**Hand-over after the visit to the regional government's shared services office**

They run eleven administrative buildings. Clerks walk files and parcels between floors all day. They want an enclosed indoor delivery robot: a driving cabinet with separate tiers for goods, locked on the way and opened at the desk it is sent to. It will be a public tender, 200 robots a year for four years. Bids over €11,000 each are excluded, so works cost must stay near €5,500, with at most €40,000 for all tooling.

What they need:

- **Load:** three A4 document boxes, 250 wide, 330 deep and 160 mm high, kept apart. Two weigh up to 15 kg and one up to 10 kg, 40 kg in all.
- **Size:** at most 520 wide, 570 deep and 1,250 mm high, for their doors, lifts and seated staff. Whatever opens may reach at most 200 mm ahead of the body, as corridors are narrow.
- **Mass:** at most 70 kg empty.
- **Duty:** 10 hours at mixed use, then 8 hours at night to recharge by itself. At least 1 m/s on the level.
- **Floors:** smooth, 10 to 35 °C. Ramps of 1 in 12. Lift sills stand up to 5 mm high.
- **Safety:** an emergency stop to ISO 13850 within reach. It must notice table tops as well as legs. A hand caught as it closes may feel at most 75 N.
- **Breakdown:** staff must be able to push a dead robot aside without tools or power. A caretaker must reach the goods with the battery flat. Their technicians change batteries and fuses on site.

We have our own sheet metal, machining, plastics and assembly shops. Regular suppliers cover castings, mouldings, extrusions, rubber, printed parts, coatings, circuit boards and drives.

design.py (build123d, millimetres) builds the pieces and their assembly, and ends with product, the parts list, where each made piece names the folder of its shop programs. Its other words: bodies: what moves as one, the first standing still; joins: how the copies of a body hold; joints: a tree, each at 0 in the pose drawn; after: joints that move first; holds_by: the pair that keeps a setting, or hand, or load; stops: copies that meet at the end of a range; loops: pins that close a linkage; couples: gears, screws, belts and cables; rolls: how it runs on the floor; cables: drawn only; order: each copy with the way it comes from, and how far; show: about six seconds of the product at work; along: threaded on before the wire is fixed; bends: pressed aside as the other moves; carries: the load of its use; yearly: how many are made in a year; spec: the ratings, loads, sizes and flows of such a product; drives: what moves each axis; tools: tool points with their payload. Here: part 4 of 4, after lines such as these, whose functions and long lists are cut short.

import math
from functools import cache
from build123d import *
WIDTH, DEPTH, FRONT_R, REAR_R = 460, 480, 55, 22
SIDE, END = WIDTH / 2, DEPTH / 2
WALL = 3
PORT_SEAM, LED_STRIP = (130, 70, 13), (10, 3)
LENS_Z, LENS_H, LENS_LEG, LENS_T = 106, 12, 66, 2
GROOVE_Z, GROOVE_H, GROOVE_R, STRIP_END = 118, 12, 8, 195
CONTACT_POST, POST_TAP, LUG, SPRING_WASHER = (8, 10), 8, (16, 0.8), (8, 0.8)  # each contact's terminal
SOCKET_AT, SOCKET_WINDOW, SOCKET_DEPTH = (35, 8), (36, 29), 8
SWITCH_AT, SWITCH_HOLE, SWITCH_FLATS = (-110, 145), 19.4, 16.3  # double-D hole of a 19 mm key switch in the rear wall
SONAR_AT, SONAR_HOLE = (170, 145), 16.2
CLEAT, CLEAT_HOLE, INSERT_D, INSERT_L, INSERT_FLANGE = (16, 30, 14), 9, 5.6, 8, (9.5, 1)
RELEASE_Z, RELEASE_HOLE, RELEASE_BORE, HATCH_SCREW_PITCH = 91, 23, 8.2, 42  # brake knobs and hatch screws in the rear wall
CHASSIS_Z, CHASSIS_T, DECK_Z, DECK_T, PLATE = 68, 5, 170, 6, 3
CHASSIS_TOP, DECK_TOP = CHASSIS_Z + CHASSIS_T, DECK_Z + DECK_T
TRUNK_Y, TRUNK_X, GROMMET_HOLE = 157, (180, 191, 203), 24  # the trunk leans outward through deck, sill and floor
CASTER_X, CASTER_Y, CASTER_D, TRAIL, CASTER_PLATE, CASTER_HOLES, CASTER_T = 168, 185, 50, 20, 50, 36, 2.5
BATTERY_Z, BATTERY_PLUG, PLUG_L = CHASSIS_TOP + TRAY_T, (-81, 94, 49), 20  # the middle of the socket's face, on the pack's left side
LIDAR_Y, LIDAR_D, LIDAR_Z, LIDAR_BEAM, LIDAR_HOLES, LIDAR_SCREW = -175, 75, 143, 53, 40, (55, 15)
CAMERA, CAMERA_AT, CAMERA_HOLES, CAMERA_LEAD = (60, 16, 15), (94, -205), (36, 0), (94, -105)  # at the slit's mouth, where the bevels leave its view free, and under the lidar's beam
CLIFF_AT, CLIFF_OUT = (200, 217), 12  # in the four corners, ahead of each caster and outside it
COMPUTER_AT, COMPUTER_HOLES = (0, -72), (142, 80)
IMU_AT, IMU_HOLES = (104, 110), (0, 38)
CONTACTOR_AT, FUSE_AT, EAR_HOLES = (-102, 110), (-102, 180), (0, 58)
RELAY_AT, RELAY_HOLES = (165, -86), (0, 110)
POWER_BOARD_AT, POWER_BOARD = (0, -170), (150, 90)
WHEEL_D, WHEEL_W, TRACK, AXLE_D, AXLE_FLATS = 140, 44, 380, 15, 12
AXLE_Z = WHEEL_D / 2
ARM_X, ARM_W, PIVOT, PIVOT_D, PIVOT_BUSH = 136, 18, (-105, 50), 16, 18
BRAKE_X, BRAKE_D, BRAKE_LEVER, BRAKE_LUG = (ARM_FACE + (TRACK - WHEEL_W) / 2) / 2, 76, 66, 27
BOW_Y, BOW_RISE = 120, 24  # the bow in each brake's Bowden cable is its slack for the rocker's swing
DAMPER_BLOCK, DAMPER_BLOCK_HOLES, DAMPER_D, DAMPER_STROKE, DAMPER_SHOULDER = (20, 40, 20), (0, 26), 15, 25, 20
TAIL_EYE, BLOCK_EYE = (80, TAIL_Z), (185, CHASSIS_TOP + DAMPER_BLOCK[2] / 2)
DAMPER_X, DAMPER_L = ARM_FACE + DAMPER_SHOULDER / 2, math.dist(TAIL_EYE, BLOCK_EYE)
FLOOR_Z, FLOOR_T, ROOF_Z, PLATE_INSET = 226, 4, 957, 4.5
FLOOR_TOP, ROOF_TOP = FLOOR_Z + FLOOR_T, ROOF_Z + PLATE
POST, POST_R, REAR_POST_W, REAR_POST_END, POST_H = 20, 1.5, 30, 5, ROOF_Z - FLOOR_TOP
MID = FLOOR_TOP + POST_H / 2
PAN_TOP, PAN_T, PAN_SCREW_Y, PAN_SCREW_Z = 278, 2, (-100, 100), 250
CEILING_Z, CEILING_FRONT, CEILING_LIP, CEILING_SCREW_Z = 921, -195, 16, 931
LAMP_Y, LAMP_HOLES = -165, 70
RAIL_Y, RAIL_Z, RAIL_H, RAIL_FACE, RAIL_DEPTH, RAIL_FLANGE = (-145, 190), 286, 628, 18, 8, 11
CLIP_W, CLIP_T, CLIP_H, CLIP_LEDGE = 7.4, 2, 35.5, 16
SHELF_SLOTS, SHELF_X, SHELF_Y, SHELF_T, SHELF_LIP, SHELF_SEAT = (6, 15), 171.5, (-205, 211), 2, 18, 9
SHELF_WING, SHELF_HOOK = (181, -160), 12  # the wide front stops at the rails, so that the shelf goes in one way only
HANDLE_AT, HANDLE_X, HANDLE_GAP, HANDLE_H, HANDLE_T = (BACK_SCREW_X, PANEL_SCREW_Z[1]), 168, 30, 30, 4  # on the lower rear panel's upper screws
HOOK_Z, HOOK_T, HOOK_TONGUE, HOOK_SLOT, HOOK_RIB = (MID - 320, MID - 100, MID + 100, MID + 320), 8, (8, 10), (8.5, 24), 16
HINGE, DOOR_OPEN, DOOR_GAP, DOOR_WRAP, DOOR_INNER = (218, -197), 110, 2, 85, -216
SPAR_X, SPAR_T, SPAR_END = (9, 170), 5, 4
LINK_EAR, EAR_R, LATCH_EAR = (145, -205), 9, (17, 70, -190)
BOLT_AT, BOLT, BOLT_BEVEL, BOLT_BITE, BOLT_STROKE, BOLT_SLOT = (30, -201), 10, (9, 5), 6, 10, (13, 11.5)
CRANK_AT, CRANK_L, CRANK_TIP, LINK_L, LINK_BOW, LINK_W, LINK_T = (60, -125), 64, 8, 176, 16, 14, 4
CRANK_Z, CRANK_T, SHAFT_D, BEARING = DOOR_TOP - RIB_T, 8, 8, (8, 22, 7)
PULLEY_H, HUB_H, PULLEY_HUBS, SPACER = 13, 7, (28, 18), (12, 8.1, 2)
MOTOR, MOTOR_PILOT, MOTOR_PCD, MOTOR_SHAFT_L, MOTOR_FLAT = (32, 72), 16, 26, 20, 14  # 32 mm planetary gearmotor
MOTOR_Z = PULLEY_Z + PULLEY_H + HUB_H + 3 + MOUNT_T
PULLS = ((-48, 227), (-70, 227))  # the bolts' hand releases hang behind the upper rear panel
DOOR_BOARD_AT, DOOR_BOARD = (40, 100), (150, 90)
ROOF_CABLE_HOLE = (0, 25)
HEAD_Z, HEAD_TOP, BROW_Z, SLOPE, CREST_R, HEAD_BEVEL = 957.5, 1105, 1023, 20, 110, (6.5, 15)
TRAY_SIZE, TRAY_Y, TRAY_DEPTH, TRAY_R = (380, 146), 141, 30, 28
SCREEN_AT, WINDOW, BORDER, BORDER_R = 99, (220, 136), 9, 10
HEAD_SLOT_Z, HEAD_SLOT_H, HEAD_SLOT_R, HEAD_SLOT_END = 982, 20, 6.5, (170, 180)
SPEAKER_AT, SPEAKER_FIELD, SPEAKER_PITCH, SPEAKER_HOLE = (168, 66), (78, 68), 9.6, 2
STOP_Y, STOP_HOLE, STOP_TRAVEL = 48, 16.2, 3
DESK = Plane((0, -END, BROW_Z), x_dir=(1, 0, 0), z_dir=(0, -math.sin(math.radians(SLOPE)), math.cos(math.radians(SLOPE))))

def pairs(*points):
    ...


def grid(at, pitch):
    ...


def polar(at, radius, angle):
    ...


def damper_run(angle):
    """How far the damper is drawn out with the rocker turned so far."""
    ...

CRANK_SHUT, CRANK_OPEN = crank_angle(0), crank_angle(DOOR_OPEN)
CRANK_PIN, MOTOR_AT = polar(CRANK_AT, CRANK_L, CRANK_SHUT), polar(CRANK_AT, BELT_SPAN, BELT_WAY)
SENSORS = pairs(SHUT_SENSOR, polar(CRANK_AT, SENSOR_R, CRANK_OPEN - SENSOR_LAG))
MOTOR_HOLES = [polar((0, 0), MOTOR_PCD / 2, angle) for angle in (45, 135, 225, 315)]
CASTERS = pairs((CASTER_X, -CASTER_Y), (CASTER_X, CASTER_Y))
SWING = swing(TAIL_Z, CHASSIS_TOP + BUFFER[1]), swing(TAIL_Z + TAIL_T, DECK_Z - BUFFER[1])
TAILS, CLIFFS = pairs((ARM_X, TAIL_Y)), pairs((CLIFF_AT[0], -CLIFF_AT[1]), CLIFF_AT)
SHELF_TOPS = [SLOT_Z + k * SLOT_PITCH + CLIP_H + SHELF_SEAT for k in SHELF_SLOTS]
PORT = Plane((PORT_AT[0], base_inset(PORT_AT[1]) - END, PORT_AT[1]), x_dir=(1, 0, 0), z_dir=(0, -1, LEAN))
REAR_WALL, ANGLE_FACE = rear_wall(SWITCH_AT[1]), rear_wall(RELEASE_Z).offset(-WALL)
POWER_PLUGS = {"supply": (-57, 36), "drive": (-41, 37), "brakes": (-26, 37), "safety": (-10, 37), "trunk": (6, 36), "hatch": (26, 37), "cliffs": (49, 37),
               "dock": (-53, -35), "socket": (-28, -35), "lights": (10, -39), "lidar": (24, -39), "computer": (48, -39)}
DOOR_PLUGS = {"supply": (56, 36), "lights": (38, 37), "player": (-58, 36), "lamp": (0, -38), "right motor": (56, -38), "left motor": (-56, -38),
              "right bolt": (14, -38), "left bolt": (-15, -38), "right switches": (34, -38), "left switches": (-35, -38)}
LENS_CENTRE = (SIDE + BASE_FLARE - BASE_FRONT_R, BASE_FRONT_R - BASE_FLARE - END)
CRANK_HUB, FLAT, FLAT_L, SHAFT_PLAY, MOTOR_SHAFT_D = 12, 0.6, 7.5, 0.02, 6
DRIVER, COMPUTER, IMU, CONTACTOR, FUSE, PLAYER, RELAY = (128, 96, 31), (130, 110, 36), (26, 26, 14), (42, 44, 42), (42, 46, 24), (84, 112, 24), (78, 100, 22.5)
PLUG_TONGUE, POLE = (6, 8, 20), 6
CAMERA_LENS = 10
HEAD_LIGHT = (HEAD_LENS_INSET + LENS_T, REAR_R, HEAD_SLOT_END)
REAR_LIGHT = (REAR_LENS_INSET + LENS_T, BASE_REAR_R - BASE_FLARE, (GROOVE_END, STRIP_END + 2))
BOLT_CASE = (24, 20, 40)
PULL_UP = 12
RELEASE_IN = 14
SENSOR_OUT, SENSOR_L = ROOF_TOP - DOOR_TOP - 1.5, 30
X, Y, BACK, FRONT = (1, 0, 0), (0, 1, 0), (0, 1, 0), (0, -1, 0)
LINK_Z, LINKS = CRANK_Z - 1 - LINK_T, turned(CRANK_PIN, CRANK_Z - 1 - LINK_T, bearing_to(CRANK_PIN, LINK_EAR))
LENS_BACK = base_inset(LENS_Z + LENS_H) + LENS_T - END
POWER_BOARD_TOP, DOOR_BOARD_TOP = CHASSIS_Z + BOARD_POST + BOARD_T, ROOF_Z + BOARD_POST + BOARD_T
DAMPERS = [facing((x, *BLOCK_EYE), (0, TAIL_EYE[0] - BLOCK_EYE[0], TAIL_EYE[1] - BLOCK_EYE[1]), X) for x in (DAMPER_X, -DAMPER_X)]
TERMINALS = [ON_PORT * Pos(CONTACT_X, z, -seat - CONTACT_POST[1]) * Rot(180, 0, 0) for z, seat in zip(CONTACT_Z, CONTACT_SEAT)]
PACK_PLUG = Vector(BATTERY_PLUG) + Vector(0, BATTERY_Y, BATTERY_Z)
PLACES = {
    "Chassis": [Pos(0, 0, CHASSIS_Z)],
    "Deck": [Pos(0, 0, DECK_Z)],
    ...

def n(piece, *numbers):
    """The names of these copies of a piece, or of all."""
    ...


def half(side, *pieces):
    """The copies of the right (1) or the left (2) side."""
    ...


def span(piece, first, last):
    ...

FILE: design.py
def put(copies, way=(0, 0, 1), travel=60):
    return [{"put": copies, "from": list(way), "travel": travel}]


def axial(copies, travel=30, sign=1):
    """Steps that bring each copy in along its own z."""
    ways = {}
    for name in copies:
        piece, _, k = name.rpartition("-")
        ways.setdefault(tuple(round(sign * v, 4) + 0 for v in Plane(PLACES[piece][int(k) - 1]).z_dir), []).append(name)
    return [step for way, names in ways.items() for step in put(names, way, travel)]


def group(name, first, steps, way=(0, 0, 1), travel=200):
    return [{"group": name, "steps": [{"put": first}, *steps]}, *put(["@" + name], way, travel)]


def join(kind, firsts, seconds):
    return [[a, b, kind] for a, b in zip(firsts, seconds * len(firsts) if len(seconds) == 1 else seconds)]


def lead(d, colour, *points, start="frame", bend=3.3, riding=1):
    """A cable along straight runs, with bends of so many diameters. So many of its first points ride on the body it starts from."""
    points = [Vector(p) for p in points]
    ways = [(b - a).normalized() for a, b in zip(points, points[1:])]
    spots = [(points[0], ways[0])]
    for corner, before, after in zip(points[1:], ways, ways[1:]):
        reach = bend * d * math.tan(math.radians(before.get_angle(after)) / 2)
        spots += [(corner - before * reach, before), (corner + after * reach, after)]
    spots.append((points[-1], ways[-1]))
    through = [[start if k < riding else "frame", [round(v, 2) for v in p], [round(v, 3) for v in w]] for k, (p, w) in enumerate(spots)]
    return {"d": d, "finish": colour + " rubber", "through": through}


def rise(plug, z, shift=0):
    """From a plug of the power board straight up to z."""
    x, y = POWER_BOARD_AT[0] + POWER_PLUGS[plug][0] + shift, POWER_BOARD_AT[1] + POWER_PLUGS[plug][1]
    return (x, y, POWER_BOARD_TOP), (x, y, z)


def drop(plug, z, shift=0):
    """From z straight down into a plug of the door board."""
    x, y = DOOR_BOARD_AT[0] + DOOR_PLUGS[plug][0] + shift, DOOR_BOARD_AT[1] + DOOR_PLUGS[plug][1]
    return (x, y, z), (x, y, DOOR_BOARD_TOP)


def onto(x, y, top, z):
    return (x, y, z), (x, y, top)


def trunk(lane, z):
    """Through deck, waist and floor, up between liner and side panel, and through the roof to z."""
    y = TRUNK_Y + 5.5 * lane
    return (TRUNK_X[0] - 10, y, DECK_Z - 19), (TRUNK_X[2] + 1.5, y, FLOOR_TOP + 2), (TRUNK_X[2] + 1.5, y, z)


def made(name, material, finish, **more):
    return {name: {"folder": name.lower().replace(" ", "_"), "material": material, "finish": finish, **more}}


def standard(size, *names, **more):
    return {name: {"bought": size, **more} for name in names}


def unit(name, what, finish, grams, *threads, **more):
    return {name: {"bought": what, "finish": finish, "grams": grams, **({"threads": list(threads)} if threads else {}), **more}}


def thread(d, pitch, z0, z1, at=(0, 0), male=False):
    return {"male": male, "d": d, "pitch": pitch, "from": [*at, z0], "to": [*at, z1]}


def hub_thread(bore, hub):
    z = PULLEY_H + HUB_H / 2
    return {"male": False, "d": 4, "pitch": 0.7, "from": [-hub / 2, 0, z], "to": [-bore / 2, 0, z]}


CRANK_SWING = math.floor(10 * (CRANK_SHUT - CRANK_OPEN)) / 10
UPWARD, DOWNWARD = (0, 0, 1), (0, 0, -1)
SIDES = ((1, "right", 1), (2, "left", -1))
CASTER_NAMES = ("front right", "rear right", "front left", "rear left")
WHITE, GREY, DARK, PAINT = "#f2f2f2 plastic", "#6b6c6e plastic", "black paint", "#ededeb paint"
ALU, BAR, MILD, SHEET_STEEL, TURNED = "aluminium 5052-H32", "aluminium 6061-T6", "mild steel S235", "steel DC01", "free-cutting steel 11SMnPb30"
HUB = "brushless hub motor 24 V 150 W, solid tyre 140 mm, Hall sensors and 4096 count encoder, 5.5 N m rated, 10 N m peak, spring-applied brake 6 N m, 24 V 10 W, with release lever"
DAMPER = "hydraulic damper 15 mm with bushed eyes, stroke 25 mm, 7 N s/mm both ways, relief at 400 N"
CASTER = "twin-wheel swivel caster 50 mm, plate 50 x 50, 40 kg"
GEARMOTOR = "planetary DC gear motor 32 mm with encoder, 24 V 3 W, 71:1, 30 rpm, 0.4 N m"
SOLENOID = "spring-thrown solenoid latch 24 V 7 W, bevelled bolt, stroke 10 mm, with lock-state switch and cable release"
STOP = "latching emergency stop button 16 mm, two NC contacts 24 V 3 A"
LIGHT = "addressable RGB LED strip 100 mm, 5 V 1 W, in clear silicone"
WASHER_SCREW = "button head screw M4 x 12 with captive washer 12 and nylon locking patch"
DRIVER_TOP, CONTACTOR_TOP, FUSE_TOP = (CHASSIS_TOP + size[2] for size in (DRIVER, CONTACTOR, FUSE))
PLAYER_TOP, STOP_END, CLIFF_TOP, SENSOR_TOP = ROOF_TOP + PLAYER[2], HEAD_TOP - 36, CHASSIS_TOP - CLIFF_OUT + SENSOR_L, ROOF_TOP - SENSOR_OUT + SENSOR_L
COMPUTER_FRONT, COMPUTER_SIDE, COMPUTER_LOW = COMPUTER_AT[1] - COMPUTER[1] / 2, COMPUTER[0] / 2, DECK_Z - COMPUTER[2]
SWITCH_END, SONAR_END, LATCH_BACK = REAR_WALL.origin.Y - 30, REAR_WALL.origin.Y - 20, BOLT_AT[1] + BOLT_CASE[1] / 2
RELAY_MID, RELAY_REAR, CAMERA_MID, LEVER_Z = DECK_Z - RELAY[2] / 2, RELAY_AT[1] + RELAY[1] / 2, DECK_TOP + CAMERA_LENS, AXLE_Z + BRAKE_LEVER
WAY_30, WAY_10, WAY_2 = (FUSE_AT[0] + k * FUSE[0] / 3 for k in (-1, 0, 1))
on_pack = lambda out, up: PACK_PLUG + (-1 - out, 0, up)
on_brake = lambda side, radius: (side * BRAKE_X, *polar((0, AXLE_Z), radius, 135))
on_lug = lambda k, out: (TERMINALS[k] * Pos(-LUG[0] - out, 0, 2)).position
on_relay = lambda out, y: (RELAY_AT[0] - RELAY[0] / 2 - out, y, RELAY_MID)
light_end = lambda light, z, ahead=0: (SIDE - light[0] - LED_STRIP[1] / 2, light[2][1] - ahead, z)
light_link = lambda light, z: [(x, y, z) for x, y in pairs((light[2][0], END - light[0] - LED_STRIP[1] / 2))]
on_desk = lambda *p: DESK.from_local_coords(p)
on_port = lambda *p: PORT.from_local_coords(p)


def caster(k):
    return put(n("Caster plate", k) + n("Caster fork", k) + n("Caster wheel", k), DOWNWARD) + axial(span("Caster screw", 4 * k - 3, 4 * k), 9)


def cross_shaft():
    steps = [step for k, _, side in SIDES for step in put(half(k, "Pivot bracket"), (side, 0, 0))] + put(n("Bracket dowel"), UPWARD, 20)
    return group("cross shaft", n("Pivot pin"), steps, DOWNWARD) + axial(n("Bracket screw")) + axial(n("Pivot screw"), 15)


def rocker(k, name, side):
    """It rises through the wells and slides in onto the shaft."""
    steps = axial(half(k, "Arm bush")) + put(half(k, "Hub stator", "Hub rotor", "Hub tyre", "Hub brake"), DOWNWARD, 120) + put(half(k, "Axle cap"), DOWNWARD) + axial(half(k, "Axle screw"))
    return [{"group": name + " rocker", "steps": [{"put": half(k, "Arm")}, *steps]}, {"put": [f"@{name} rocker"], "path": [[side * 40, 0, 0], [0, 0, -150]]},
            *put(half(k, "Pivot clip"), DOWNWARD, 30), *put(half(k, "Caster pad"), DOWNWARD), *axial(half(k, "Pad screw")), *caster(2 * k - 1),
            *put(half(k, "Damper block")), *axial(half(k, "Damper block screw")), *put(half(k, "Damper tube", "Damper rod"), (side, 0, 0), 90), *axial(half(k, "Damper screw"), 40)]


def door_drive(k):
    """Built on the roof plate, at the bench; the bearings and their sleeve are stacked on the shaft."""
    rings = lambda j: n("Bearing outer ring", j) + n("Bearing inner ring", j)
    spindle = put(rings(2 * k - 1)) + put(half(k, "Bearing sleeve")) + put(half(k, "Bearing housing")) + put(rings(2 * k)) + put(half(k, "Pulley spacer"))
    motor = put(half(k, "Door gearmotor", "Gearmotor shaft")) + axial(half(k, "Motor screw"), 12) + put(half(k, "Small pulley"), DOWNWARD) + axial(n("Pulley screw", k + 2), 12)
    return [*group(f"spindle {k}", half(k, "Crank shaft"), spindle, DOWNWARD, 60), *axial(half(k, "Housing screw")),
            *put(half(k, "Crank"), DOWNWARD), *axial(half(k, "Crank screw"), 12), *put(half(k, "Large pulley")), *axial(n("Pulley screw", k), 20),
            *group(f"link {k}", half(k, "Link"), axial(half(k, "Link bush"), 10), DOWNWARD, 30), *axial(half(k, "Link screw")[:1]),
            *group(f"door motor {k}", half(k, "Motor mount"), motor, UPWARD, 60), *axial(half(k, "Mount screw")),
            # the endless belt is laid slack over the pulleys, and the motor slides back to tension it
            {"put": half(k, "Door belt"), "in_place": "wound"},
            *put(half(k, "Door stop"), DOWNWARD), *axial(half(k, "Door stop screw")), *put(half(k, "Stop sleeve"), DOWNWARD, 20)]


def leaf(k, name, side):
    """Stacked on its hinge pin, which lines the bores up before any screw is tightened."""
    ribs, blocks, hinges, bushes = (half(k, piece) for piece in ("Door rib", "Pin block", "Hinge", "Hinge bush"))
    stack = lambda *copies: [step for copy in copies for step in put([copy], DOWNWARD, POST_H)]
    hinge = lambda j: group(f"{name} hinge {j + 1}", [hinges[j]], axial(bushes[2 * j:2 * j + 2], 15), DOWNWARD, POST_H)
    steps = [*put(half(k, "Top rib"), UPWARD, 20), *axial(half(k, "Pin screw"), 10), *stack(blocks[1]), *hinge(2), *stack(*half(k, "Upper sleeve")), *hinge(1),
             *stack(ribs[2], *half(k, "Door strip"), ribs[1], *half(k, "Lower sleeve")), *hinge(0), *stack(blocks[0], ribs[0]), *axial(half(k, "Block screw")),
             *put(half(k, "Door liner"), (-side, 0, 0), SIDE), *axial(half(k, "Tie screw"), 40), *axial(half(k, "Tie nut") + half(k, "Rib screw")),
             *put(half(k, "Door spar"), FRONT), *put(half(k, "Door skin"), (side * 0.3, -1, 0))]
    # the link's screw goes in last, by way of the doorway's other half, whose leaf is off or stands open
    link = {"put": half(k, "Link screw")[1:], "path": [[0, 0, -40], [-side * SIDE, 0, 0], [0, -80, 0]]}
    return [*group(name + " leaf", half(k, "Hinge pin"), steps, FRONT), *axial(half(k, "Hinge screw")), link]


def flank(k, name, side):
    steps = put(half(k, "Belt cap", "Belt corner"), (side, 0, 0), 80) + put(half(k, "Side panel"), (side, 0, 0), 80) + put(half(k, "Panel hook"), (-side, 0, 0))
    return [{"group": name + " flank", "steps": [{"put": half(k, "Side belt")}, *steps]}, {"put": [f"@{name} flank"], "path": [[0, HOOK_TONGUE[1] + 2, 0], [side * 80, 0, 0]]}]


def shelf(k):
    """It goes in with its front raised, hooks under the rear clips, and drops onto the front ones."""
    steps = put(n("Right guard", k) + n("Left guard", k)) + axial(half(k, "Guard screw")) + put(n("Shelf mat", k), UPWARD, 80)
    clips, ledge = half(k, "Shelf clip"), [0, RAIL_Y[1] + CLIP_W / 2, SHELF_TOPS[k - 1] - SHELF_SEAT]
    return [*put(clips[:2], (-1, 0, 0), 20), *put(clips[2:], X, 20), *axial(half(k, "Clip screw")), {"group": f"shelf {k}", "steps": [{"put": n("Shelf", k)}, *steps]},
            {"put": [f"@shelf {k}"], "turn": {"at": ledge, "axis": [1, 0, 0], "angle": -1.7}, "path": [[0, -SHELF_HOOK - 2, 0], [0, 0, SHELF_SEAT + 3], [0, -DEPTH, 0]]}]


def with_cleats(first, last):
    """Each cleat is brought to the wall that it is bonded to."""
    way = lambda k: tuple(round(v) for v in -Plane(PLACES["Cleat"][k - 1]).x_dir)
    return [step for k in range(first, last + 1) for step in put(n("Cleat", k), way(k), 20)]


def into_corners(piece):
    return put(n(piece, 1), (-1, -1, 0), 20) + put(n(piece, 2), (1, -1, 0), 20)


product = {
    "name": "Enclosed office delivery robot",
    "yearly": 200,
    "pieces": {
        **made("Head shell", "ABS", WHITE), **made("Base shell", "ABS", WHITE), **made("Hatch", "ABS", WHITE), **made("Sill", "ABS", WHITE),
        **made("Neck", "ABS", WHITE), **made("Lintel", "ABS", WHITE), **made("Threshold", "ABS", WHITE), **made("Side panel", "ABS", WHITE), **made("Rear panel", "ABS", WHITE),
        **made("Side belt", "ABS", WHITE), **made("Belt cap", "ABS", WHITE), **made("Belt corner", "ABS", WHITE), **made("Panel hook", "ABS", WHITE),
        **made("Base strip", "ABS", WHITE), **made("Port insert", "ABS", WHITE), **made("Cleat", "ABS", WHITE), **made("Boss", "ABS", WHITE),
        **made("Corner lens", "PC", "#e2e3e5 plastic"), **made("Rear lens", "PC", "#e2e3e5 plastic"), **made("Head lens", "PC", "#e2e3e5 plastic"),
        **made("Charging contact", "brass C360", "nickel"),
        **made("Door skin", "ABS", GREY), **made("Door strip", "ABS", WHITE), **made("Door spar", "ABS", GREY), **made("Door liner", ALU, "#6b6c6e paint"),
        **made("Door rib", BAR, "#6b6c6e paint"), **made("Top rib", BAR, "#6b6c6e paint"), **made("Hinge", MILD, "blackened steel"),
        **made("Hinge pin", "stainless steel 304", "stainless steel"), **made("Pin block", BAR, "#6b6c6e paint"), **made("Seal land", "ABS", "black plastic"),
        **made("Lower sleeve", BAR, "#6b6c6e paint"), **made("Upper sleeve", BAR, "#6b6c6e paint"), **made("Door seal", "foam", "black foam"),
        **made("Crank", MILD, "blackened steel"), **made("Link", "structural steel S355", "blackened steel"), **made("Crank shaft", TURNED, "blackened steel"),
        **made("Bearing housing", BAR, "aluminium"), **made("Motor mount", SHEET_STEEL, "zinc steel"), **made("Door stop", BAR, "aluminium"),
        **made("Pulley spacer", TURNED, "blackened steel"), **made("Bearing sleeve", TURNED, "blackened steel"),
        **made("Floor plate", ALU, "aluminium"), **made("Roof plate", ALU, "aluminium"), **made("Front post", BAR, "aluminium"), **made("Rear post", BAR, "aluminium"),
        **made("Right liner", SHEET_STEEL, PAINT), **made("Left liner", SHEET_STEEL, PAINT), **made("Rail", SHEET_STEEL, PAINT),
        **made("Rear liner", ALU, PAINT), **made("Ceiling", ALU, "#6b6c6e paint"), **made("Floor pan", ALU, PAINT), **made("Shelf", ALU, PAINT),
        **made("Shelf clip", SHEET_STEEL, "zinc steel"), **made("Right guard", "ABS", WHITE), **made("Left guard", "ABS", WHITE),
        **made("Shelf mat", "rubber EPDM", "#9a9b9f rubber"), **made("Floor mat", "rubber EPDM", "#9a9b9f rubber"),
        **made("Screen bracket", ALU, "aluminium"), **made("Screen gasket", "foam", "black foam"), **made("Speaker ring", "foam", "black foam"),
        **made("Chassis", MILD, DARK), **made("Deck", BAR, DARK), **made("Standoff", BAR, "aluminium"), **made("Pillar", TURNED, "zinc steel"),
        **made("Battery tray", SHEET_STEEL, DARK), **made("Battery strap", SHEET_STEEL, DARK), **made("Battery pad", "foam", "black foam"),
        **made("Lidar bracket", SHEET_STEEL, DARK), **made("Arm", BAR, "aluminium"), **made("Axle cap", MILD, "zinc steel"),
        **made("Pivot bracket", BAR, "aluminium"), **made("Pivot pin", "stainless steel 303", "stainless steel"), **made("Caster pad", MILD, "zinc steel"),
        **made("Damper block", BAR, "aluminium"), **made("Hatch bracket", MILD, "zinc steel"), **made("Push handle", MILD, "#d8231f paint"), **made("Power board", "FR4", "green"), **made("Door board", "FR4", "green"),
        **unit("Hub stator", HUB, "steel", 1200), **unit("Hub rotor", HUB, DARK, 1000), **unit("Hub tyre", HUB, "black rubber", 250, material="rubber"), **unit("Hub brake", HUB, "blackened steel", 580),
        **unit("Damper tube", DAMPER, DARK, 55), **unit("Damper rod", DAMPER, "steel", 25),
        **unit("Damper screw", "shoulder screw 8 x 20, M6 x 11", "blackened steel", 15, thread(6, 1, -DAMPER_SHOULDER, -DAMPER_SHOULDER - 11, male=True)),
        **unit("Brake pull", "twist-lock Bowden cable with knob, stroke 20 mm, threaded end M8 x 1", "#d8231f plastic", 30, thread(8, 1, 0, -RELEASE_IN, male=True)),
        **unit("Caster plate", CASTER, "blackened steel", 90),

        **unit("Caster fork", CASTER, "black plastic", 60), **unit("Caster wheel", CASTER, "black rubber", 80),
        **unit("Buffer", "rubber buffer 20 x 30 with M5 stud", "black rubber", 15, thread(5, 0.8, 0, -6, male=True), material="rubber"),
        **unit("Stop sleeve", "push-on rubber bush 15.5 x 22 x 10", "black rubber", 2, material="rubber"),
        **unit("Battery", "lithium battery pack 24 V 30 Ah with protection board, thermistor and XT90 socket", "#2456a6 plastic", 3900),
        **unit("Pack plug", "XT90 plug with sheath", "#e8c31c plastic", 12),
        **unit("Wheel driver", "dual brushless servo driver 24 V 2 x 15 A, 30 A peak, CAN, with quick-stop and torque-off inputs", DARK, 420),
        **unit("Safety relay", "two-channel safety relay 24 V 2 W, cross-short detection, monitored start, two instant and two 1 s off-delay contacts 6 A", "#e8c31c plastic", 180),
        **unit("Navigation computer", "fanless quad-core navigation computer 12 V 15 W", "dark grey paint", 520),
        **unit("Display computer", "Android display computer 5 V 8 W with Wi-Fi, 4G and audio amplifier", "dark grey paint", 210),
        **unit("Inertial unit", "six-axis inertial unit 5 V, USB", "#c0281e paint", 20),
        **unit("Contactor", "DC contactor 50 A, coil 24 V 3 W", "black plastic", 130), **unit("Fuse holder", "three-way fuse holder with fuses 30 A, 10 A and 2 A, 32 V", "black plastic", 60),
        **unit("Lidar", "planar lidar 5 V 2 W, 360 degrees, 40 m", "black plastic", 190, *[thread(3, 0.5, 0, 7, p) for p in grid((0, 0), (LIDAR_HOLES, LIDAR_HOLES))]),
        **unit("Depth camera", "wide-angle time-of-flight depth camera 108 x 78 degrees, 5 V 2 W, USB, 0.2 to 4 m", "black plastic", 35, *[thread(3, 0.5, 0, 6, p) for p in grid((0, 0), CAMERA_HOLES)]),
        **unit("Cliff sensor", "diffuse optical switch M8, 12 V NPN, 100 mm", "nickel", 12, thread(8, 1, -CLIFF_OUT, SENSOR_L - CLIFF_OUT, male=True)),
        **unit("Sonar", "ultrasonic range sensor M16, 5 V, 3 m", "white plastic", 12, thread(16, 1, 0, -20, male=True)),
        **unit("Main switch", "key switch 19 mm with two flats, 24 V 2 A", "black plastic", 45, thread(19, 1, 0, -30, male=True)),
        **unit("Switch nut", "panel nut M19 x 1", "nickel", 4, thread(19, 1, 0, 3)), **unit("Panel nut", "panel nut M16 x 1", "nickel", 3, thread(16, 1, 0, 3)),
        **unit("Charging socket", "GX16 three-pole panel socket 7 A", "black plastic", 12, thread(16, 1, 0, -12, male=True)),
        **unit("Dust cap", "GX16 rubber dust cap with tether", "black rubber", 5, material="rubber"),
        **unit("Contact lug", "tinned crimp ring terminal M4, 1.5 mm2", "nickel", 1),
        **unit("Terminal screw", "button head screw M4 x 8 with captive conical spring washer", "stainless steel", 1.5, thread(4, 0.7, 0, SPRING_WASHER[1] - 8, male=True)),
        **unit("Light strip", "addressable RGB LED strip 60 mm, 5 V 0.6 W, in clear silicone", "white plastic", 2),
        **unit("Rear light", LIGHT, "white plastic", 3), **unit("Head light", LIGHT, "white plastic", 3),
        **unit("Lamp", "LED lamp bar 24 V 2 W", "#fff3dc plastic", 25, *[thread(4, 0.7, 0, -7, p) for p in grid((0, 0), (LAMP_HOLES, 0))]),
        **unit("Touchscreen", "10.1 inch touchscreen 1280 x 800, 5 V 4 W", "#27364d plastic", 520), **unit("Speaker", "loudspeaker 50 mm 8 ohm 5 W", "black plastic", 55),
        **unit("Antenna", "self-adhesive Wi-Fi and 4G antenna", "black plastic", 4),
        **unit("Stop switch", STOP, "black plastic", 16, thread(16, 1, 0, -14, male=True)), **unit("Stop knob", STOP, "#d8231f plastic", 6),
        **unit("Door gearmotor", GEARMOTOR, "zinc steel", 210, *[thread(3, 0.5, 0, 6, p) for p in MOTOR_HOLES]), **unit("Gearmotor shaft", GEARMOTOR, "steel", 20),
        **unit("Door belt", "timing belt HTD 330-3M-9", "black rubber", 8, material="rubber"),
        **unit("Large pulley", "timing pulley HTD 3M, 60 teeth, for 9 mm, bore 8, tapped M4", "aluminium", 95, hub_thread(SHAFT_D, PULLEY_HUBS[0])),
        **unit("Small pulley", "timing pulley HTD 3M, 20 teeth, for 9 mm, bore 6, tapped M4", "aluminium", 13, hub_thread(MOTOR_SHAFT_D, PULLEY_HUBS[1])),
        **unit("Release pull", "twist-lock Bowden cable with knob, stroke 12 mm, threaded end M8 x 1", "#d8231f plastic", 12, thread(8, 1, -8, PULL_UP, male=True)),
        **unit("Bolt solenoid", SOLENOID, "zinc steel", 95), **unit("Bolt plunger", SOLENOID, "steel", 45),
        **unit("Door switch", "factor-1 inductive proximity switch M8, 24 V NPN, 3 mm on aluminium and steel alike", "nickel", 12, thread(8, 1, -SENSOR_OUT, SENSOR_L - SENSOR_OUT, male=True)),
        **unit("Link screw", "shoulder screw 6 x 6, M5 x 8", "blackened steel", 4, thread(5, 0.8, -6, -14, male=True)),
        **unit("Cleat screw", WASHER_SCREW, "stainless steel", 2, thread(4, 0.7, 0, -11, male=True)),
        **unit("Cleat insert", "flanged brass heat-set insert M4 x 8, flange 9.5", "brass", 1.5, thread(4, 0.7, 0, INSERT_FLANGE[1] + INSERT_L)),
        **unit("Hatch screw", WASHER_SCREW, "stainless steel", 2, thread(4, 0.7, 0, -11, male=True)),
        **unit("Panel screw", WASHER_SCREW, "stainless steel", 2, thread(4, 0.7, 0, -11, male=True)),
        **unit("Handle screw", "button head screw M4 x 16 with captive washer 12 and nylon locking patch", "stainless steel", 2.5, thread(4, 0.7, 0, -15, male=True)),
        **unit("Deck grommet", "rubber grommet 24 x 6", "black rubber", 1, material="rubber"),
        **unit("Cable holder", "self-adhesive stand-off cable tie mount with tie", "black plastic", 3),
        **unit("Arm bush", "flanged polymer plain bearing 16 x 18 x 9", "dark grey plastic", 1), **unit("Hinge bush", "flanged polymer plain bearing 6 x 8 x 8", "black plastic", 0.4),
        **unit("Link bush", "flanged polymer plain bearing 6 x 8 x 5", "black plastic", 0.2),
        **unit("Grommet", "rubber grommet 24 x 3", "black rubber", 1, material="rubber"), **unit("Floor grommet", "rubber grommet 24 x 4", "black rubber", 1, material="rubber"),
        **standard("BEARING 608", "Bearing outer ring", "Bearing inner ring"), **standard("DIN6799 12", "Pivot clip"),
        **standard("STANDOFF M3x12", "Board standoff"), **standard("ISO10511 M4", "Tie nut"), **standard("ISO4035 M8x1", "Door switch nut", "Cliff sensor nut", "Pull nut", "Brake pull nut"),
        **standard("ISO4762 M8x16", "Pillar screw"), **standard("ISO4762 M6x25", "Axle screw"), **standard("ISO4762 M4x35", "Tie screw"),
        **standard("ISO7380 M6x16", "Standoff screw", "Post screw", "Bracket screw", "Pad screw", finish="blackened steel"), **standard("ISO2338 6x16", "Bracket dowel"),
        **standard("ISO7380 M5x16", "Damper block screw"), **standard("ISO7380 M5x12", "Door stop screw"), **standard("ISO7380 M5x8", "Caster screw", "Tray screw", "Hatch bracket screw"),
        **standard("ISO7380 M4x25", "Hinge screw"), **standard("ISO10642 M4x16", "Block screw"),
        **standard("ISO7380 M3x10", "Camera screw"), **standard("ISO7380 M4x6", "Lamp screw", "Mount screw"),
        **standard("ISO7380 M4x8", "Unit screw", "Computer screw", "Relay screw", "Lidar bracket screw", "Liner screw", "Rib screw"), **standard("ISO7380 M3x12", "Upper contact screw"),
        **standard("ISO7380 M3x8", "Lower contact screw", "Lidar screw", "Housing screw"),
        **standard("ISO7380 M3x6", "Board screw", "Solenoid screw", "Display computer screw", "Motor screw"),
        **standard("TAPPING 2.9x13", "Boss screw", "Threshold screw"), **standard("TAPPING 2.9x9.5", "Lintel screw", "Guard screw"),
        **standard("TAPPING 2.9x6.5", "Sheet screw", "Clip screw"),
        **standard("ISO4026 M5x6", "Pivot screw"), **standard("ISO4026 M4x8", "Crank screw"), **standard("ISO4026 M4x6", "Pulley screw"), **standard("ISO4026 M3x4", "Pin screw"),
    },
    "bodies": {
        "frame": ["Chassis-1"],
        **{f"{name} {part}": copies for k, name, _ in SIDES for part, copies in {
            "arm": half(k, "Arm", "Arm bush", "Hub stator", "Hub brake", "Axle cap", "Axle screw", "Caster pad", "Pad screw") + n("Caster plate", 2 * k - 1) + half(k, "Caster screw")[:4]
                   + half(k, "Damper screw")[:1],
            "damper": half(k, "Damper tube"),
            "damper rod": half(k, "Damper rod"),
            "wheel": half(k, "Hub rotor", "Hub tyre"),
            "door": half(k, "Door strip", "Door skin", "Door liner", "Door spar", "Door rib", "Top rib", "Rib screw", "Tie screw", "Tie nut", "Hinge pin", "Pin screw",
                         "Pin block", "Block screw", "Lower sleeve", "Upper sleeve") + half(k, "Link screw")[1:],
            "crank": half(k, "Crank", "Crank shaft", "Crank screw", "Large pulley", "Pulley spacer", "Bearing sleeve", "Bearing inner ring") + n("Pulley screw", k) + half(k, "Link screw")[:1],
            "link": half(k, "Link", "Link bush"),
            "door motor": half(k, "Gearmotor shaft", "Small pulley") + n("Pulley screw", k + 2),
            "bolt": half(k, "Bolt plunger")}.items()},
        **{f"{name} {part}": n("Caster " + piece, k + 1) for k, name in enumerate(CASTER_NAMES) for part, piece in (("swivel", "fork"), ("caster", "wheel"))},
        "stop knob": n("Stop knob"),
    },
    # Screws that join metal to metal go in with medium threadlocker. None of it is used on or near ABS, which it cracks: those screws go in dry, or have a nylon patch.
    "joins": [
        *join("glue", span("Cleat", 1, 4) + n("Corner lens") + n("Port insert"), n("Base shell")),
        *join("glue", span("Cleat", 11, 12) + n("Rear lens") + n("Base strip"), n("Hatch")),
        *join("glue", n("Light strip"), n("Corner lens")), *join("glue", n("Rear light"), n("Rear lens")), *join("glue", n("Head light"), n("Head lens")),
        *join("glue", n("Battery pad"), n("Battery strap")), *join("press", n("Pack plug"), n("Battery")),  # the plug's split contacts grip in the socket
        *join("glue", span("Cleat", 5, 10) + span("Boss", 5, 8) + n("Screen gasket") + n("Speaker ring") + n("Antenna") + n("Head lens"), n("Head shell")),
        *join("glue", n("Speaker"), n("Speaker ring")), *join("glue", span("Boss", 1, 4) + n("Neck"), n("Sill")),
        *join("glue", n("Floor mat"), n("Floor pan")), *join("glue", n("Shelf mat"), n("Shelf")), *join("glue", n("Cable holder"), n("Right liner")),
        *join("glue", n("Seal land"), n("Right liner") + n("Left liner")),  # elastic polyurethane
        *join("glue", n("Door seal"), n("Seal land")),
        *join("weld", n("Rail", 1, 2), n("Right liner")), *join("weld", n("Rail", 3, 4), n("Left liner")),  # spot welds through the rails' flanges
        *join("press", n("Cleat insert"), span("Cleat", 1, 10)),  # knurled and melted in
        *join("press", span("Board standoff", 1, 4), n("Chassis")), *join("press", span("Board standoff", 5, 8), n("Roof plate")),  # self-clinching
        *join("press", n("Bracket dowel"), n("Pivot bracket")), *join("press", n("Stop sleeve"), n("Door stop", 2, 4)),
        *[pair for k in (1, 2) for pair in (
            *join("press", half(k, "Arm bush"), half(k, "Arm")), *join("press", half(k, "Link bush"), half(k, "Link")),
            *join("glue", half(k, "Bearing outer ring"), half(k, "Bearing housing")),  # retaining compound
            *join("press", half(k, "Hinge bush"), [hinge for hinge in half(k, "Hinge") for _ in range(2)]),
            *join("glue", half(k, "Door rib", "Top rib"), [skin for skin in half(k, "Door skin") for _ in range(2)]),  # elastic polyurethane
            *[pair for sheet in ("Door skin", "Door liner") for pair in join("glue", half(k, "Door spar"), [copy for copy in half(k, sheet) for _ in SPAR_X])],
            *join("glue", half(k, "Side panel", "Belt cap", "Belt corner"), half(k, "Side belt")),
            *join("glue", half(k, "Panel hook"), [panel for panel in half(k, "Side panel") for _ in range(2)]),
            *join("rests", n("Shelf", k) * 4, half(k, "Shelf clip")))],
    ],
    "joints": [
        *[joint for k, name, side in SIDES for joint in (
            {"name": f"{name} suspension", "type": "hinge", "on": "frame", "moves": f"{name} arm", "at": [side * ARM_X, *PIVOT], "axis": [1, 0, 0], "range": list(SWING),
             "holds_by": "load"},
            {"name": f"{name} damper", "type": "hinge", "on": "frame", "moves": f"{name} damper", "at": [side * DAMPER_X, *BLOCK_EYE], "axis": [1, 0, 0]},
            {"name": f"{name} damper rod", "type": "slide", "on": f"{name} damper", "moves": f"{name} damper rod", "at": [side * DAMPER_X, *TAIL_EYE], "axis": list(Plane(DAMPERS[0]).z_dir),
             "range": [math.trunc(100 * damper_run(angle)) / 100 for angle in SWING]},
            {"name": f"{name} wheel", "type": "hinge", "on": f"{name} arm", "moves": f"{name} wheel", "at": [side * TRACK / 2, 0, AXLE_Z], "axis": [1, 0, 0]},
            {"name": f"{name} bolt", "type": "slide", "on": "frame", "moves": f"{name} bolt", "at": [side * BOLT_AT[0], BOLT_AT[1], ROOF_TOP], "axis": [0, 0, 1], "range": [0, BOLT_STROKE]},
            {"name": f"{name} door", "type": "hinge", "on": "frame", "moves": f"{name} door", "at": [side * HINGE[0], HINGE[1], MID], "axis": [0, 0, side],
             "range": [0, DOOR_OPEN], "after": {f"{name} bolt": BOLT_STROKE}},
            {"name": f"{name} crank", "type": "hinge", "on": "frame", "moves": f"{name} crank", "at": [side * CRANK_AT[0], CRANK_AT[1], ROOF_Z], "axis": [0, 0, -side],
             "range": [0, CRANK_SWING], "after": {f"{name} bolt": BOLT_STROKE}},
            {"name": f"{name} link", "type": "hinge", "on": f"{name} crank", "moves": f"{name} link", "at": [side * CRANK_PIN[0], CRANK_PIN[1], LINK_Z], "axis": [0, 0, side]},
            {"name": f"{name} door motor", "type": "hinge", "on": "frame", "moves": f"{name} door motor", "at": [side * MOTOR_AT[0], MOTOR_AT[1], ROOF_Z], "axis": [0, 0, -side]})],
        *[joint for name, (x, y), carrier in zip(CASTER_NAMES, CASTERS, ("right arm", "frame", "left arm", "frame")) for joint in (
            {"name": f"{name} swivel", "type": "hinge", "on": carrier, "moves": f"{name} swivel", "at": [x, y, CHASSIS_Z - 10], "axis": [0, 0, 1]},
            {"name": f"{name} caster", "type": "hinge", "on": f"{name} swivel", "moves": f"{name} caster", "at": [x, y - TRAIL, CASTER_D / 2], "axis": [1, 0, 0]})],
        {"name": "stop button", "type": "slide", "on": "frame", "moves": "stop knob", "at": [0, STOP_Y, HEAD_TOP], "axis": [0, 0, -1], "range": [0, STOP_TRAVEL],
         "holds_by": ["Stop switch-1", "Stop knob-1"]},
    ],
    "stops": [stop for k, name, _ in SIDES for stop in (
        *[{"joint": f"{name} suspension", "at": at, "between": n("Arm", k) + n("Buffer", buffer)} for at, buffer in zip(SWING, (k, k + 2))],
        {"joint": f"{name} door", "at": 0, "between": half(k, "Top rib") + half(k, "Door stop")[:1]},
        {"joint": f"{name} crank", "at": CRANK_SWING, "between": half(k, "Crank", "Stop sleeve")})],
    "loops": [loop for _, name, side in SIDES for loop in (
        {"between": [f"{name} link", f"{name} door"], "at": [side * LINK_EAR[0], LINK_EAR[1], LINK_Z], "axis": [0, 0, 1]},
        {"between": [f"{name} damper rod", f"{name} arm"], "at": [side * DAMPER_X, *TAIL_EYE], "axis": [1, 0, 0]})],
    "couples": [{"follows": f"{name} door motor", "drive": f"{name} crank", "between": half(k, "Small pulley", "Large pulley"), "belt": f"Door belt-{k}"} for k, name, _ in SIDES],
    "bends": [[seal, piece] for k, seal in enumerate(n("Door seal"), 1) for piece in half(k, "Door liner", "Door rib", "Door strip")],
    "rolls": {"along": [0, -1, 0], "wheels": [*[[f"{name} wheel", f"Hub tyre-{k}"] for k, name, _ in SIDES], *[[f"{name} caster", f"Caster wheel-{k + 1}"] for k, name in enumerate(CASTER_NAMES)]]},
    "drives": [drive for k, name, _ in SIDES for drive in (
        # The controller keeps to 1.2 m/s2, and to 0.6 m/s and 0.6 m/s2 on a ramp. The brakes hold 171 N; a 5 degree ramp asks 85 N when loaded.
        {"joint": f"{name} wheel", "by": half(k, "Hub stator", "Hub rotor"), "rated": 5.5, "peak": 10, "speed": 984, "brake": True},
        # The bridge's current limit sets the peak, and 0.45 N m in the last 30 degrees: at most 60 N in the hinge's gap. A leaf that lags its encoder's path reopens.
        {"joint": f"{name} crank", "by": half(k, "Door gearmotor", "Gearmotor shaft"), "rated": 1.0, "peak": 1.15, "speed": 58},
        # The plunger is itself the bolt; the force is what the coil has left over its spring.
        {"joint": f"{name} bolt", "by": half(k, "Bolt solenoid", "Bolt plunger"), "rated": 5, "peak": 10, "speed": 100})],
    # The payload is spread over the floor and the two shelves, as under "carries"
    "tools": [{"on": "Floor pan-1", "at": [0, 0, PAN_TOP], "payload_kg": 40}],
    "carries": [{"on": ["Floor mat-1"], "newtons": 150}, {"on": ["Shelf mat-1"], "newtons": 150}, {"on": ["Shelf mat-2"], "newtons": 100}],
    # Rails. Pack 24 V 30 Ah > fuse 30 A > contactor 50 A > wheel driver (2 x 6.3 A rated, 25 A peak) > hub motors with their Hall sensors and encoders.
    # The bus is tapped for precharge and sensing through a 2 A fuse, whose short feed is as heavy as the bus.
    # Pack > fuse 10 A > power board. The key switch works its main relay, 24 V 5 A: 12 V 2 A for the navigation computer, depth camera and cliff sensors,
    # 5 V 1.5 A for the lidar, the sonars and the front and rear light strips, each pair with a data line, and 24 V for the safety relay and, up the trunk, the door board.
    # Dock contacts and socket charge the pack at 7 A, ahead of that relay, through blocking diodes and a 10 A fuse; a bleeder keeps the contacts dead off the dock. A plug in the socket holds the contactor off.
    # Stop button, category 1: each of its two contacts has a pair of cores and a channel of the safety relay, which trips on either and on a short between them.
    # At once that relay cuts the door motors and opens the driver's quick-stop input, so that the hub motors brake at the controller's rate, also downhill.
    # After 1 s it drops the driver's torque-off input, the contactor's coil and both brakes (0.4 A each). The key or a lost supply applies the brakes at once.
    # It closes again only on a start pulse from the screen, and the driver's bus is then precharged and checked before the contactor closes. The two rear knobs free the brakes without power.
    # Door board: two bridges for the gearmotors (limited to 0.15 A) with their encoders, outputs for the bolts (0.3 A) and the lamp, inputs for the door and lock-state switches,
    # and 5 V 3 A for the head's light strips and the display computer, which feeds the touchscreen, the speakers and the antenna. The robot drives only with both leaves shut and both bolts down.
    # Speed: 1.2 m/s only over floor that the depth camera has seen, from 0.2 m ahead of the nose. Elsewhere and after a turn it is 0.3 m/s, which stops in 44 mm;
    # the cliff sensors lead the casters by 52 mm or more. The wheels' current and the inertial unit report a contact.
    # With anyone within 2 m it is 0.2 m/s, and in reverse 0.1 m/s. A robot that has stopped at a sill backs off and takes a run.
    # Data: CAN to the wheel driver, USB to lidar, depth camera and inertial unit, a serial line to each board, Ethernet up the trunk.
    "cables": [
        lead(4, "red", on_pack(0, -POLE), *onto(WAY_30, PACK_PLUG.Y, FUSE_TOP, PACK_PLUG.Z - POLE)),
        lead(4, "black", on_pack(0, POLE), on_pack(PLUG_L + 14, POLE), on_pack(PLUG_L + 14, 36), (-88, 150, 160), (-88, 0, 160), (-88, -56, 128), *onto(-40, -56, DRIVER_TOP, 128)),
        lead(4, "red", *onto(WAY_30, 162, FUSE_TOP, 130)[::-1], *onto(WAY_30, 126, CONTACTOR_TOP, 130)),
        lead(4, "red", *onto(-102, 94, CONTACTOR_TOP, 130)[::-1], (-93, 60, 130), (-93, -68, 128), *onto(-40, -68, DRIVER_TOP, 128)),
        lead(4, "red", *onto(WAY_2, 94, CONTACTOR_TOP, 130)[::-1], *onto(WAY_2, 162, FUSE_TOP, 130)),
        lead(3, "red", *rise("supply", 120, -2), (-90, -125, 120), (-119, -95, 153), (-119, 100, 153), *onto(WAY_10, 162, FUSE_TOP, 150)),
        lead(3, "black", *rise("supply", 115, 2), *onto(-46, -84, DRIVER_TOP, 115)),
        lead(3, "grey", *rise("drive", 128, -2), (-85, -112, 128), (-119, -75, 141), *onto(-119, 110, CONTACTOR_TOP, 141)),
        lead(2.5, "grey", *rise("drive", 124, 2), (-80, -100, 124), (-92, -70, 147), (-92, 60, 147), *onto(WAY_2, 178, FUSE_TOP, 142)),
        *[cable for _, name, side in SIDES for cable in (
            lead(5, "black", (side * (ARM_X - ARM_W / 2 - 4), 0, AXLE_Z), (side * 105, 0, AXLE_Z), (side * 105, 0, 121), *onto(side * 55, -42, DRIVER_TOP, 121), start=f"{name} arm"),
            lead(3, "black", on_brake(side, BRAKE_D / 2), on_brake(side, 66), (side * 100, -95, 109), (side * 70, -110, 109), *rise("brakes", 109, 2 * side)[::-1], start=f"{name} arm"),
            lead(4, "black", (side * BRAKE_X, BRAKE_LUG, LEVER_Z), (side * BRAKE_X, 45, LEVER_Z), (side * BRAKE_X, BOW_Y, LEVER_Z + BOW_RISE), (side * BRAKE_X, 196, RELEASE_Z),
                 (side * BRAKE_X, ANGLE_FACE.origin.Y - RELEASE_IN, RELEASE_Z), start=f"{name} arm", bend=10, riding=3))],
        lead(4, "yellow", on_relay(0, -130), on_relay(30, -130), (70, -133, 139), *rise("safety", 139)[::-1]),
        lead(3, "yellow", on_relay(0, -94), on_relay(20, -94), (102, -96, 118), *onto(54, -104, DRIVER_TOP, 118)),
        lead(3, "grey", (-10, -40, COMPUTER_LOW), (-10, -40, 120), *onto(20, -40, DRIVER_TOP, 120)),
        lead(3, "black", *rise("computer", 150), (48, COMPUTER_FRONT, 150)),
        lead(3, "black", *rise("lidar", 130), *onto(16, -143, LIDAR_Z, 130)),
        lead(3, "grey", *onto(-18, -143, LIDAR_Z, 124)[::-1], *onto(-24, -100, COMPUTER_LOW, 124)),
        lead(3, "grey", *onto(*IMU_AT, CHASSIS_TOP + IMU[2], 146)[::-1], (92, 60, 146), (92, -50, 146), (COMPUTER_SIDE, -50, 146)),
        lead(4, "grey", (CAMERA_AT[0], CAMERA_AT[1] + CAMERA[1] / 2, CAMERA_MID), (*CAMERA_LEAD, CAMERA_MID), (*CAMERA_LEAD, 156), (COMPUTER_SIDE, CAMERA_LEAD[1], 156)),
        *[lead(2.5, "grey", *onto(*at, CLIFF_TOP, way[0][2])[::-1], *way, *rise("cliffs", way[-1][2], shift)[::-1]) for at, way, shift in zip(CLIFFS, (
            [(80, -185, 112)], [(87, 214, 104), (87, -122, 98)], [(-75, -185, 112), (0, -160, 112)],
            [(-200, 160, 159), (-122, 140, 160), (-122, -135, 160), (-80, -138, 112), (-60, -150, 105), (20, -150, 105)]), (1.5, 4.5, -1.5, -4.5))],
        # the leads to the two covers have a loop to spare, so that these come off far enough to be unplugged
        *[lead(2.5, colour, on_lug(k, 0), on_lug(k, 10), (-115, -215, level), (-115, -175, level), (-55 + shift, -175, level), *rise("dock", level, shift)[::-1])
          for k, (colour, shift, level) in enumerate((("red", 4, 130), ("black", -4, 120)))],
        lead(4, "black", on_port(*SOCKET_AT, 1 - SOCKET_DEPTH - 12), (40, -160, 122), (-28, -160, 122), *rise("socket", 122)[::-1]),
        *[lead(3, "white", (side * (LENS_CENTRE[0] - LENS_LEG + 8), LENS_BACK + 3, LENS_Z), (side * 115, -170, LENS_Z), (side * 60, -170, LENS_Z + 1), *rise("lights", LENS_Z + 1, 2 * side)[::-1])
          for _, _, side in SIDES],
        # the hatch's seven cores branch at the right sonar: to the left one and the key switch, and as supply, data and return to the rear lights
        lead(4, "grey", *rise("hatch", 127), (86, -110, 127), (86, -60, 138), (86, 200, 138), (114, 200, 138), (114, 125, 138), (142, 125, 138), (142, 185, 140),
             (SONAR_AT[0] + 3, 185, SONAR_AT[1]), (SONAR_AT[0] + 3, SONAR_END, SONAR_AT[1])),
        lead(2.5, "grey", (SONAR_AT[0] - 3, SONAR_END, SONAR_AT[1]), (SONAR_AT[0] - 3, 203, 145), (110, 203, 145), (85, 220, 145), (-84, 220, 145), (-84, 196, 145),
             (-SONAR_AT[0] - 3, 196, SONAR_AT[1]), (-SONAR_AT[0] - 3, SONAR_END, SONAR_AT[1])),
        lead(2.5, "grey", (3 - SONAR_AT[0], SONAR_END, SONAR_AT[1]), (3 - SONAR_AT[0], 200, SONAR_AT[1]), (SWITCH_AT[0] - 4, 200, SWITCH_AT[1]), (SWITCH_AT[0] - 4, SWITCH_END, SWITCH_AT[1])),
        lead(3, "white", (SONAR_AT[0], SONAR_END, 140), (SONAR_AT[0], 200, 140), (195, 178, 128), light_end(REAR_LIGHT, GROOVE_Z, 19), light_end(REAR_LIGHT, GROOVE_Z)),
        lead(3, "white", *light_link(REAR_LIGHT, GROOVE_Z)),
        lead(5, "black", *rise("trunk", 115), (20, -98, 115), (90, -72, 115), (119, -50, 152), (119, TRUNK_Y - 5.5, 152), *trunk(-1, 1000), *drop("supply", 1000)),
        lead(5, "blue", (COMPUTER_SIDE, -80, 164), (119, -80, 164), (119, TRUNK_Y + 5.5, 164), *trunk(1, 1012), *onto(-100, 150, PLAYER_TOP, 1012)),
        lead(4, "grey", *onto(-100, 125, PLAYER_TOP, 998)[::-1], *drop("player", 998)),
        lead(3, "white", (0, LAMP_Y, CEILING_Z), (0, LAMP_Y, 940), (*ROOF_CABLE_HOLE, 940), (*ROOF_CABLE_HOLE, 994), *drop("lamp", 994)),
        *[cable for k, name, side in SIDES for cable in (
            lead(4, "red", (side * MOTOR_AT[0], MOTOR_AT[1] + MOTOR[0] / 2 - 2, MOTOR_Z + 62), (side * MOTOR_AT[0], 10, MOTOR_Z + 62), *drop(f"{name} motor", 1030)),
            lead(3, "black", (side * BOLT_AT[0], LATCH_BACK, 984), (side * BOLT_AT[0], -175, 984), (side * 18, -150, 984), (side * 18, -10, 984), *drop(f"{name} bolt", 988)),
            *[lead(3, "grey", *onto(*SENSORS[2 * k - 2 + j], SENSOR_TOP, 999 + 4 * j)[::-1], *drop(f"{name} switches", 999 + 4 * j, side * (4 * j - 2))) for j in (0, 1)],
            lead(4, "black", *onto(*PULLS[k - 1], ROOF_TOP + PULL_UP, 1020)[::-1], (PULLS[k - 1][0], 60, 1020), (side * BOLT_AT[0], -100, 1008), (side * BOLT_AT[0], -160, 995),
                 (side * BOLT_AT[0], LATCH_BACK, 995), bend=10))],
        # every lead to the head has a loop, which lets it be lifted 200 mm or more to be plugged
        lead(5, "yellow", (140, RELAY_REAR, RELAY_MID), (140, -12, RELAY_MID), (119, 15, 158), (119, 110, 158), (122, TRUNK_Y, 157), *trunk(0, 1040),
             (190, 205, 1040), (0, 205, 1045), *onto(0, STOP_Y, STOP_END, 1045)),
        *[lead(2.5, "black", on_desk(side * SPEAKER_AT[0], SPEAKER_AT[1], -WALL - 22), on_desk(side * SPEAKER_AT[0], SPEAKER_AT[1], -WALL - 38), *way,
               *onto(-135 + side * 10, 62, PLAYER_TOP, way[-1][2])) for side, way in ((1, [(150, 5, 1012)]), (-1, [(-195, 115, 1010), (-145, 115, 1010)]))],
        lead(5, "black", on_desk(-60, SCREEN_AT, -WALL - 20), on_desk(-60, SCREEN_AT, -WALL - 44), (-60, -40, 1040), (-60, 125, 1040), (-110, 125, 1040), *onto(-110, 80, PLAYER_TOP, 1030)),
        lead(1.5, "black", (-125, TRAY_Y, HEAD_TOP - TRAY_DEPTH - WALL - 1.5), (-125, TRAY_Y, 1055), (-195, TRAY_Y, 1050), (-195, 220, 1040), (-150, 220, 1030), *onto(-150, 140, PLAYER_TOP, 1020)),
        lead(3, "white", *drop("lights", 990)[::-1], (78, 195, 990), (160, 195, 990), (160, 120, 988), light_end(HEAD_LIGHT, HEAD_SLOT_Z, 60), light_end(HEAD_LIGHT, HEAD_SLOT_Z)),
        lead(3, "white", *light_link(HEAD_LIGHT, HEAD_SLOT_Z)),
    ],
    "order": [
        {"put": n("Chassis")},
        *put(span("Board standoff", 1, 4), DOWNWARD), *caster(2), *caster(4), *cross_shaft(), *axial(n("Buffer", 1, 2)), *[step for side in SIDES for step in rocker(*side)],
        *put(n("Hatch bracket")), *axial(n("Hatch bracket screw")), *axial(n("Brake pull")), *axial(n("Brake pull nut"), 15),
        *put(n("Standoff"), UPWARD, 110), *axial(span("Standoff screw", 1, 6)), *axial(n("Cliff sensor"), 40), *axial(n("Cliff sensor nut")),
        *put(n("Power board") + n("Wheel driver") + n("Inertial unit") + n("Contactor") + n("Fuse holder"), UPWARD, 120), *axial(span("Board screw", 1, 4) + n("Unit screw")),
        *group("strap", n("Battery strap"), put(n("Battery pad"), DOWNWARD)), *axial(n("Tray screw", 3, 4)),
        *group("deck", n("Deck"), [
            *put(n("Deck grommet")), *axial(n("Buffer", 3, 4)), *put(n("Pillar") + n("Depth camera")), *axial(span("Pillar screw", 1, 4) + n("Camera screw")),
            *put(n("Navigation computer") + n("Safety relay"), DOWNWARD), *axial(n("Computer screw") + n("Relay screw")),
            *group("lidar", n("Lidar bracket"), put(n("Lidar")) + axial(n("Lidar screw")), DOWNWARD, 80), *axial(n("Lidar bracket screw"))]),
        *axial(span("Standoff screw", 7, 12)),
        *group("battery", n("Battery tray"), put(n("Battery"), UPWARD, 100), BACK, 280), *axial(n("Tray screw", 1, 2)),
        {"put": n("Pack plug"), "path": [[-PLUG_TONGUE[0] - 2, 0, 0], [0, 80, 0]]},
        *group("cabinet frame", n("Floor plate"), [
            *put(n("Floor grommet")), *put(n("Front post") + n("Rear post")), *axial(span("Post screw", 1, 4)), *put(n("Threshold"), FRONT), *axial(n("Threshold screw")),
            *group("sill", n("Sill"), put(span("Boss", 1, 4)) + put(n("Neck"), DOWNWARD), DOWNWARD, 60), *axial(span("Boss screw", 1, 4))]),
        *axial(span("Pillar screw", 5, 8)), *put(n("Rear liner"), UPWARD, POST_H + 10), *put(n("Floor pan"), UPWARD, POST_H + 10), *put(n("Floor mat"), UPWARD, POST_H),
        *[step for k, name, side in SIDES for step in group(f"{name} wall", n(f"{name.title()} liner"), put(half(k, "Rail"), (-side, 0, 0)), UPWARD, POST_H + 10)],
        *axial(n("Liner screw") + n("Sheet screw", 1, 2, 5, 6)), *axial(n("Cable holder")), *put(n("Seal land"), FRONT), *put(n("Door seal"), FRONT),
        *group("ceiling", n("Ceiling"), put(n("Lamp"), DOWNWARD) + axial(n("Lamp screw"))), *axial(n("Sheet screw", 3, 4, 7, 8)),
        *group("roof", n("Roof plate"), [
            *put(span("Board standoff", 5, 8), DOWNWARD), *put(n("Grommet")), *put(n("Lintel"), DOWNWARD), *axial(n("Lintel screw")), *door_drive(1), *door_drive(2),
            *axial(n("Door switch")), *put(n("Release pull"), DOWNWARD), *axial(n("Door switch nut") + n("Pull nut")),
            *put(n("Door board") + n("Display computer")), *axial(span("Board screw", 5, 8) + n("Display computer screw"))]),
        *axial(span("Post screw", 5, 8)), *shelf(1), *shelf(2), *[step for side in SIDES for step in leaf(*side)],
        *put(half(1, "Bolt solenoid", "Bolt plunger")), *put(half(2, "Bolt solenoid", "Bolt plunger")), *axial(n("Solenoid screw")),

        *group("head", n("Head shell"), [
            *with_cleats(5, 10), *put(span("Cleat insert", 5, 10), DOWNWARD, 15), *into_corners("Head lens"), *into_corners("Head light"),
            *axial(span("Boss", 5, 8)), *axial(n("Screen gasket") + n("Speaker ring"), 30, -1), *axial(n("Touchscreen") + n("Speaker"), 30, -1),
            *axial(n("Screen bracket"), 30, -1), *axial(span("Boss screw", 5, 8)), *put(n("Antenna"), DOWNWARD), *put(n("Stop switch") + n("Stop knob")), *axial(n("Panel nut", 2), 50)]),
        *axial(span("Cleat screw", 5, 10)),
        *[step for side in SIDES for step in flank(*side)], *axial(n("Rear panel")), *put(n("Push handle"), BACK), *axial(n("Panel screw") + n("Handle screw")),
        *group("base cover", n("Base shell"), [
            *with_cleats(1, 4), *put(span("Cleat insert", 1, 4), DOWNWARD, 15), *put(n("Corner lens", 1), (-1, 1, 0), 20), *put(n("Corner lens", 2), (1, 1, 0), 20), *axial(n("Light strip"), 20),
            *axial(n("Port insert"), 20, -1), *axial(n("Charging contact")), *axial(n("Upper contact screw") + n("Lower contact screw")),
            *axial(n("Contact lug")), *axial(n("Terminal screw")), *axial(n("Dust cap")), *axial(n("Charging socket")), *axial(n("Panel nut", 1))], FRONT, 260),
        *axial(span("Cleat screw", 1, 4)),
        *group("hatch", n("Hatch"), [
            *with_cleats(11, 12), *put(n("Rear lens"), FRONT, 260), *into_corners("Rear light"), *axial(n("Base strip"), 20),
            *axial(n("Main switch") + n("Sonar"), 40), *axial(n("Switch nut") + n("Panel nut", 3, 4), 40)], BACK, 260),
        *axial(n("Hatch screw")),
    ],
    "show": [
        {"move": {"roll": -150}, "seconds": 0.6},
        {"move": {f"{name} swivel": 180 for name in CASTER_NAMES}, "seconds": 0.3},
        {"move": {"roll": 450}, "seconds": 1.4},
        {"move": {"right bolt": BOLT_STROKE, "left bolt": BOLT_STROKE}, "seconds": 0.3},
        {"move": {"right crank": CRANK_SWING, "left crank": CRANK_SWING}, "seconds": 2.2},
        {"light": True, "seconds": 0.5},
        {"move": {"right crank": 0, "left crank": 0}, "seconds": 2.2},
        {"move": {"right bolt": 0, "left bolt": 0}, "seconds": 0.3},
    ],
    # the mass is an estimate; 60 W is the mean of a day with half of it spent driving, and 85 % of the pack holds 612 Wh
    "spec": {"size": [WIDTH, DEPTH + HANDLE_GAP + HANDLE_T, 1120], "grams": 55000, "volts": 24, "watts": 60, "run_hours": 10},
}
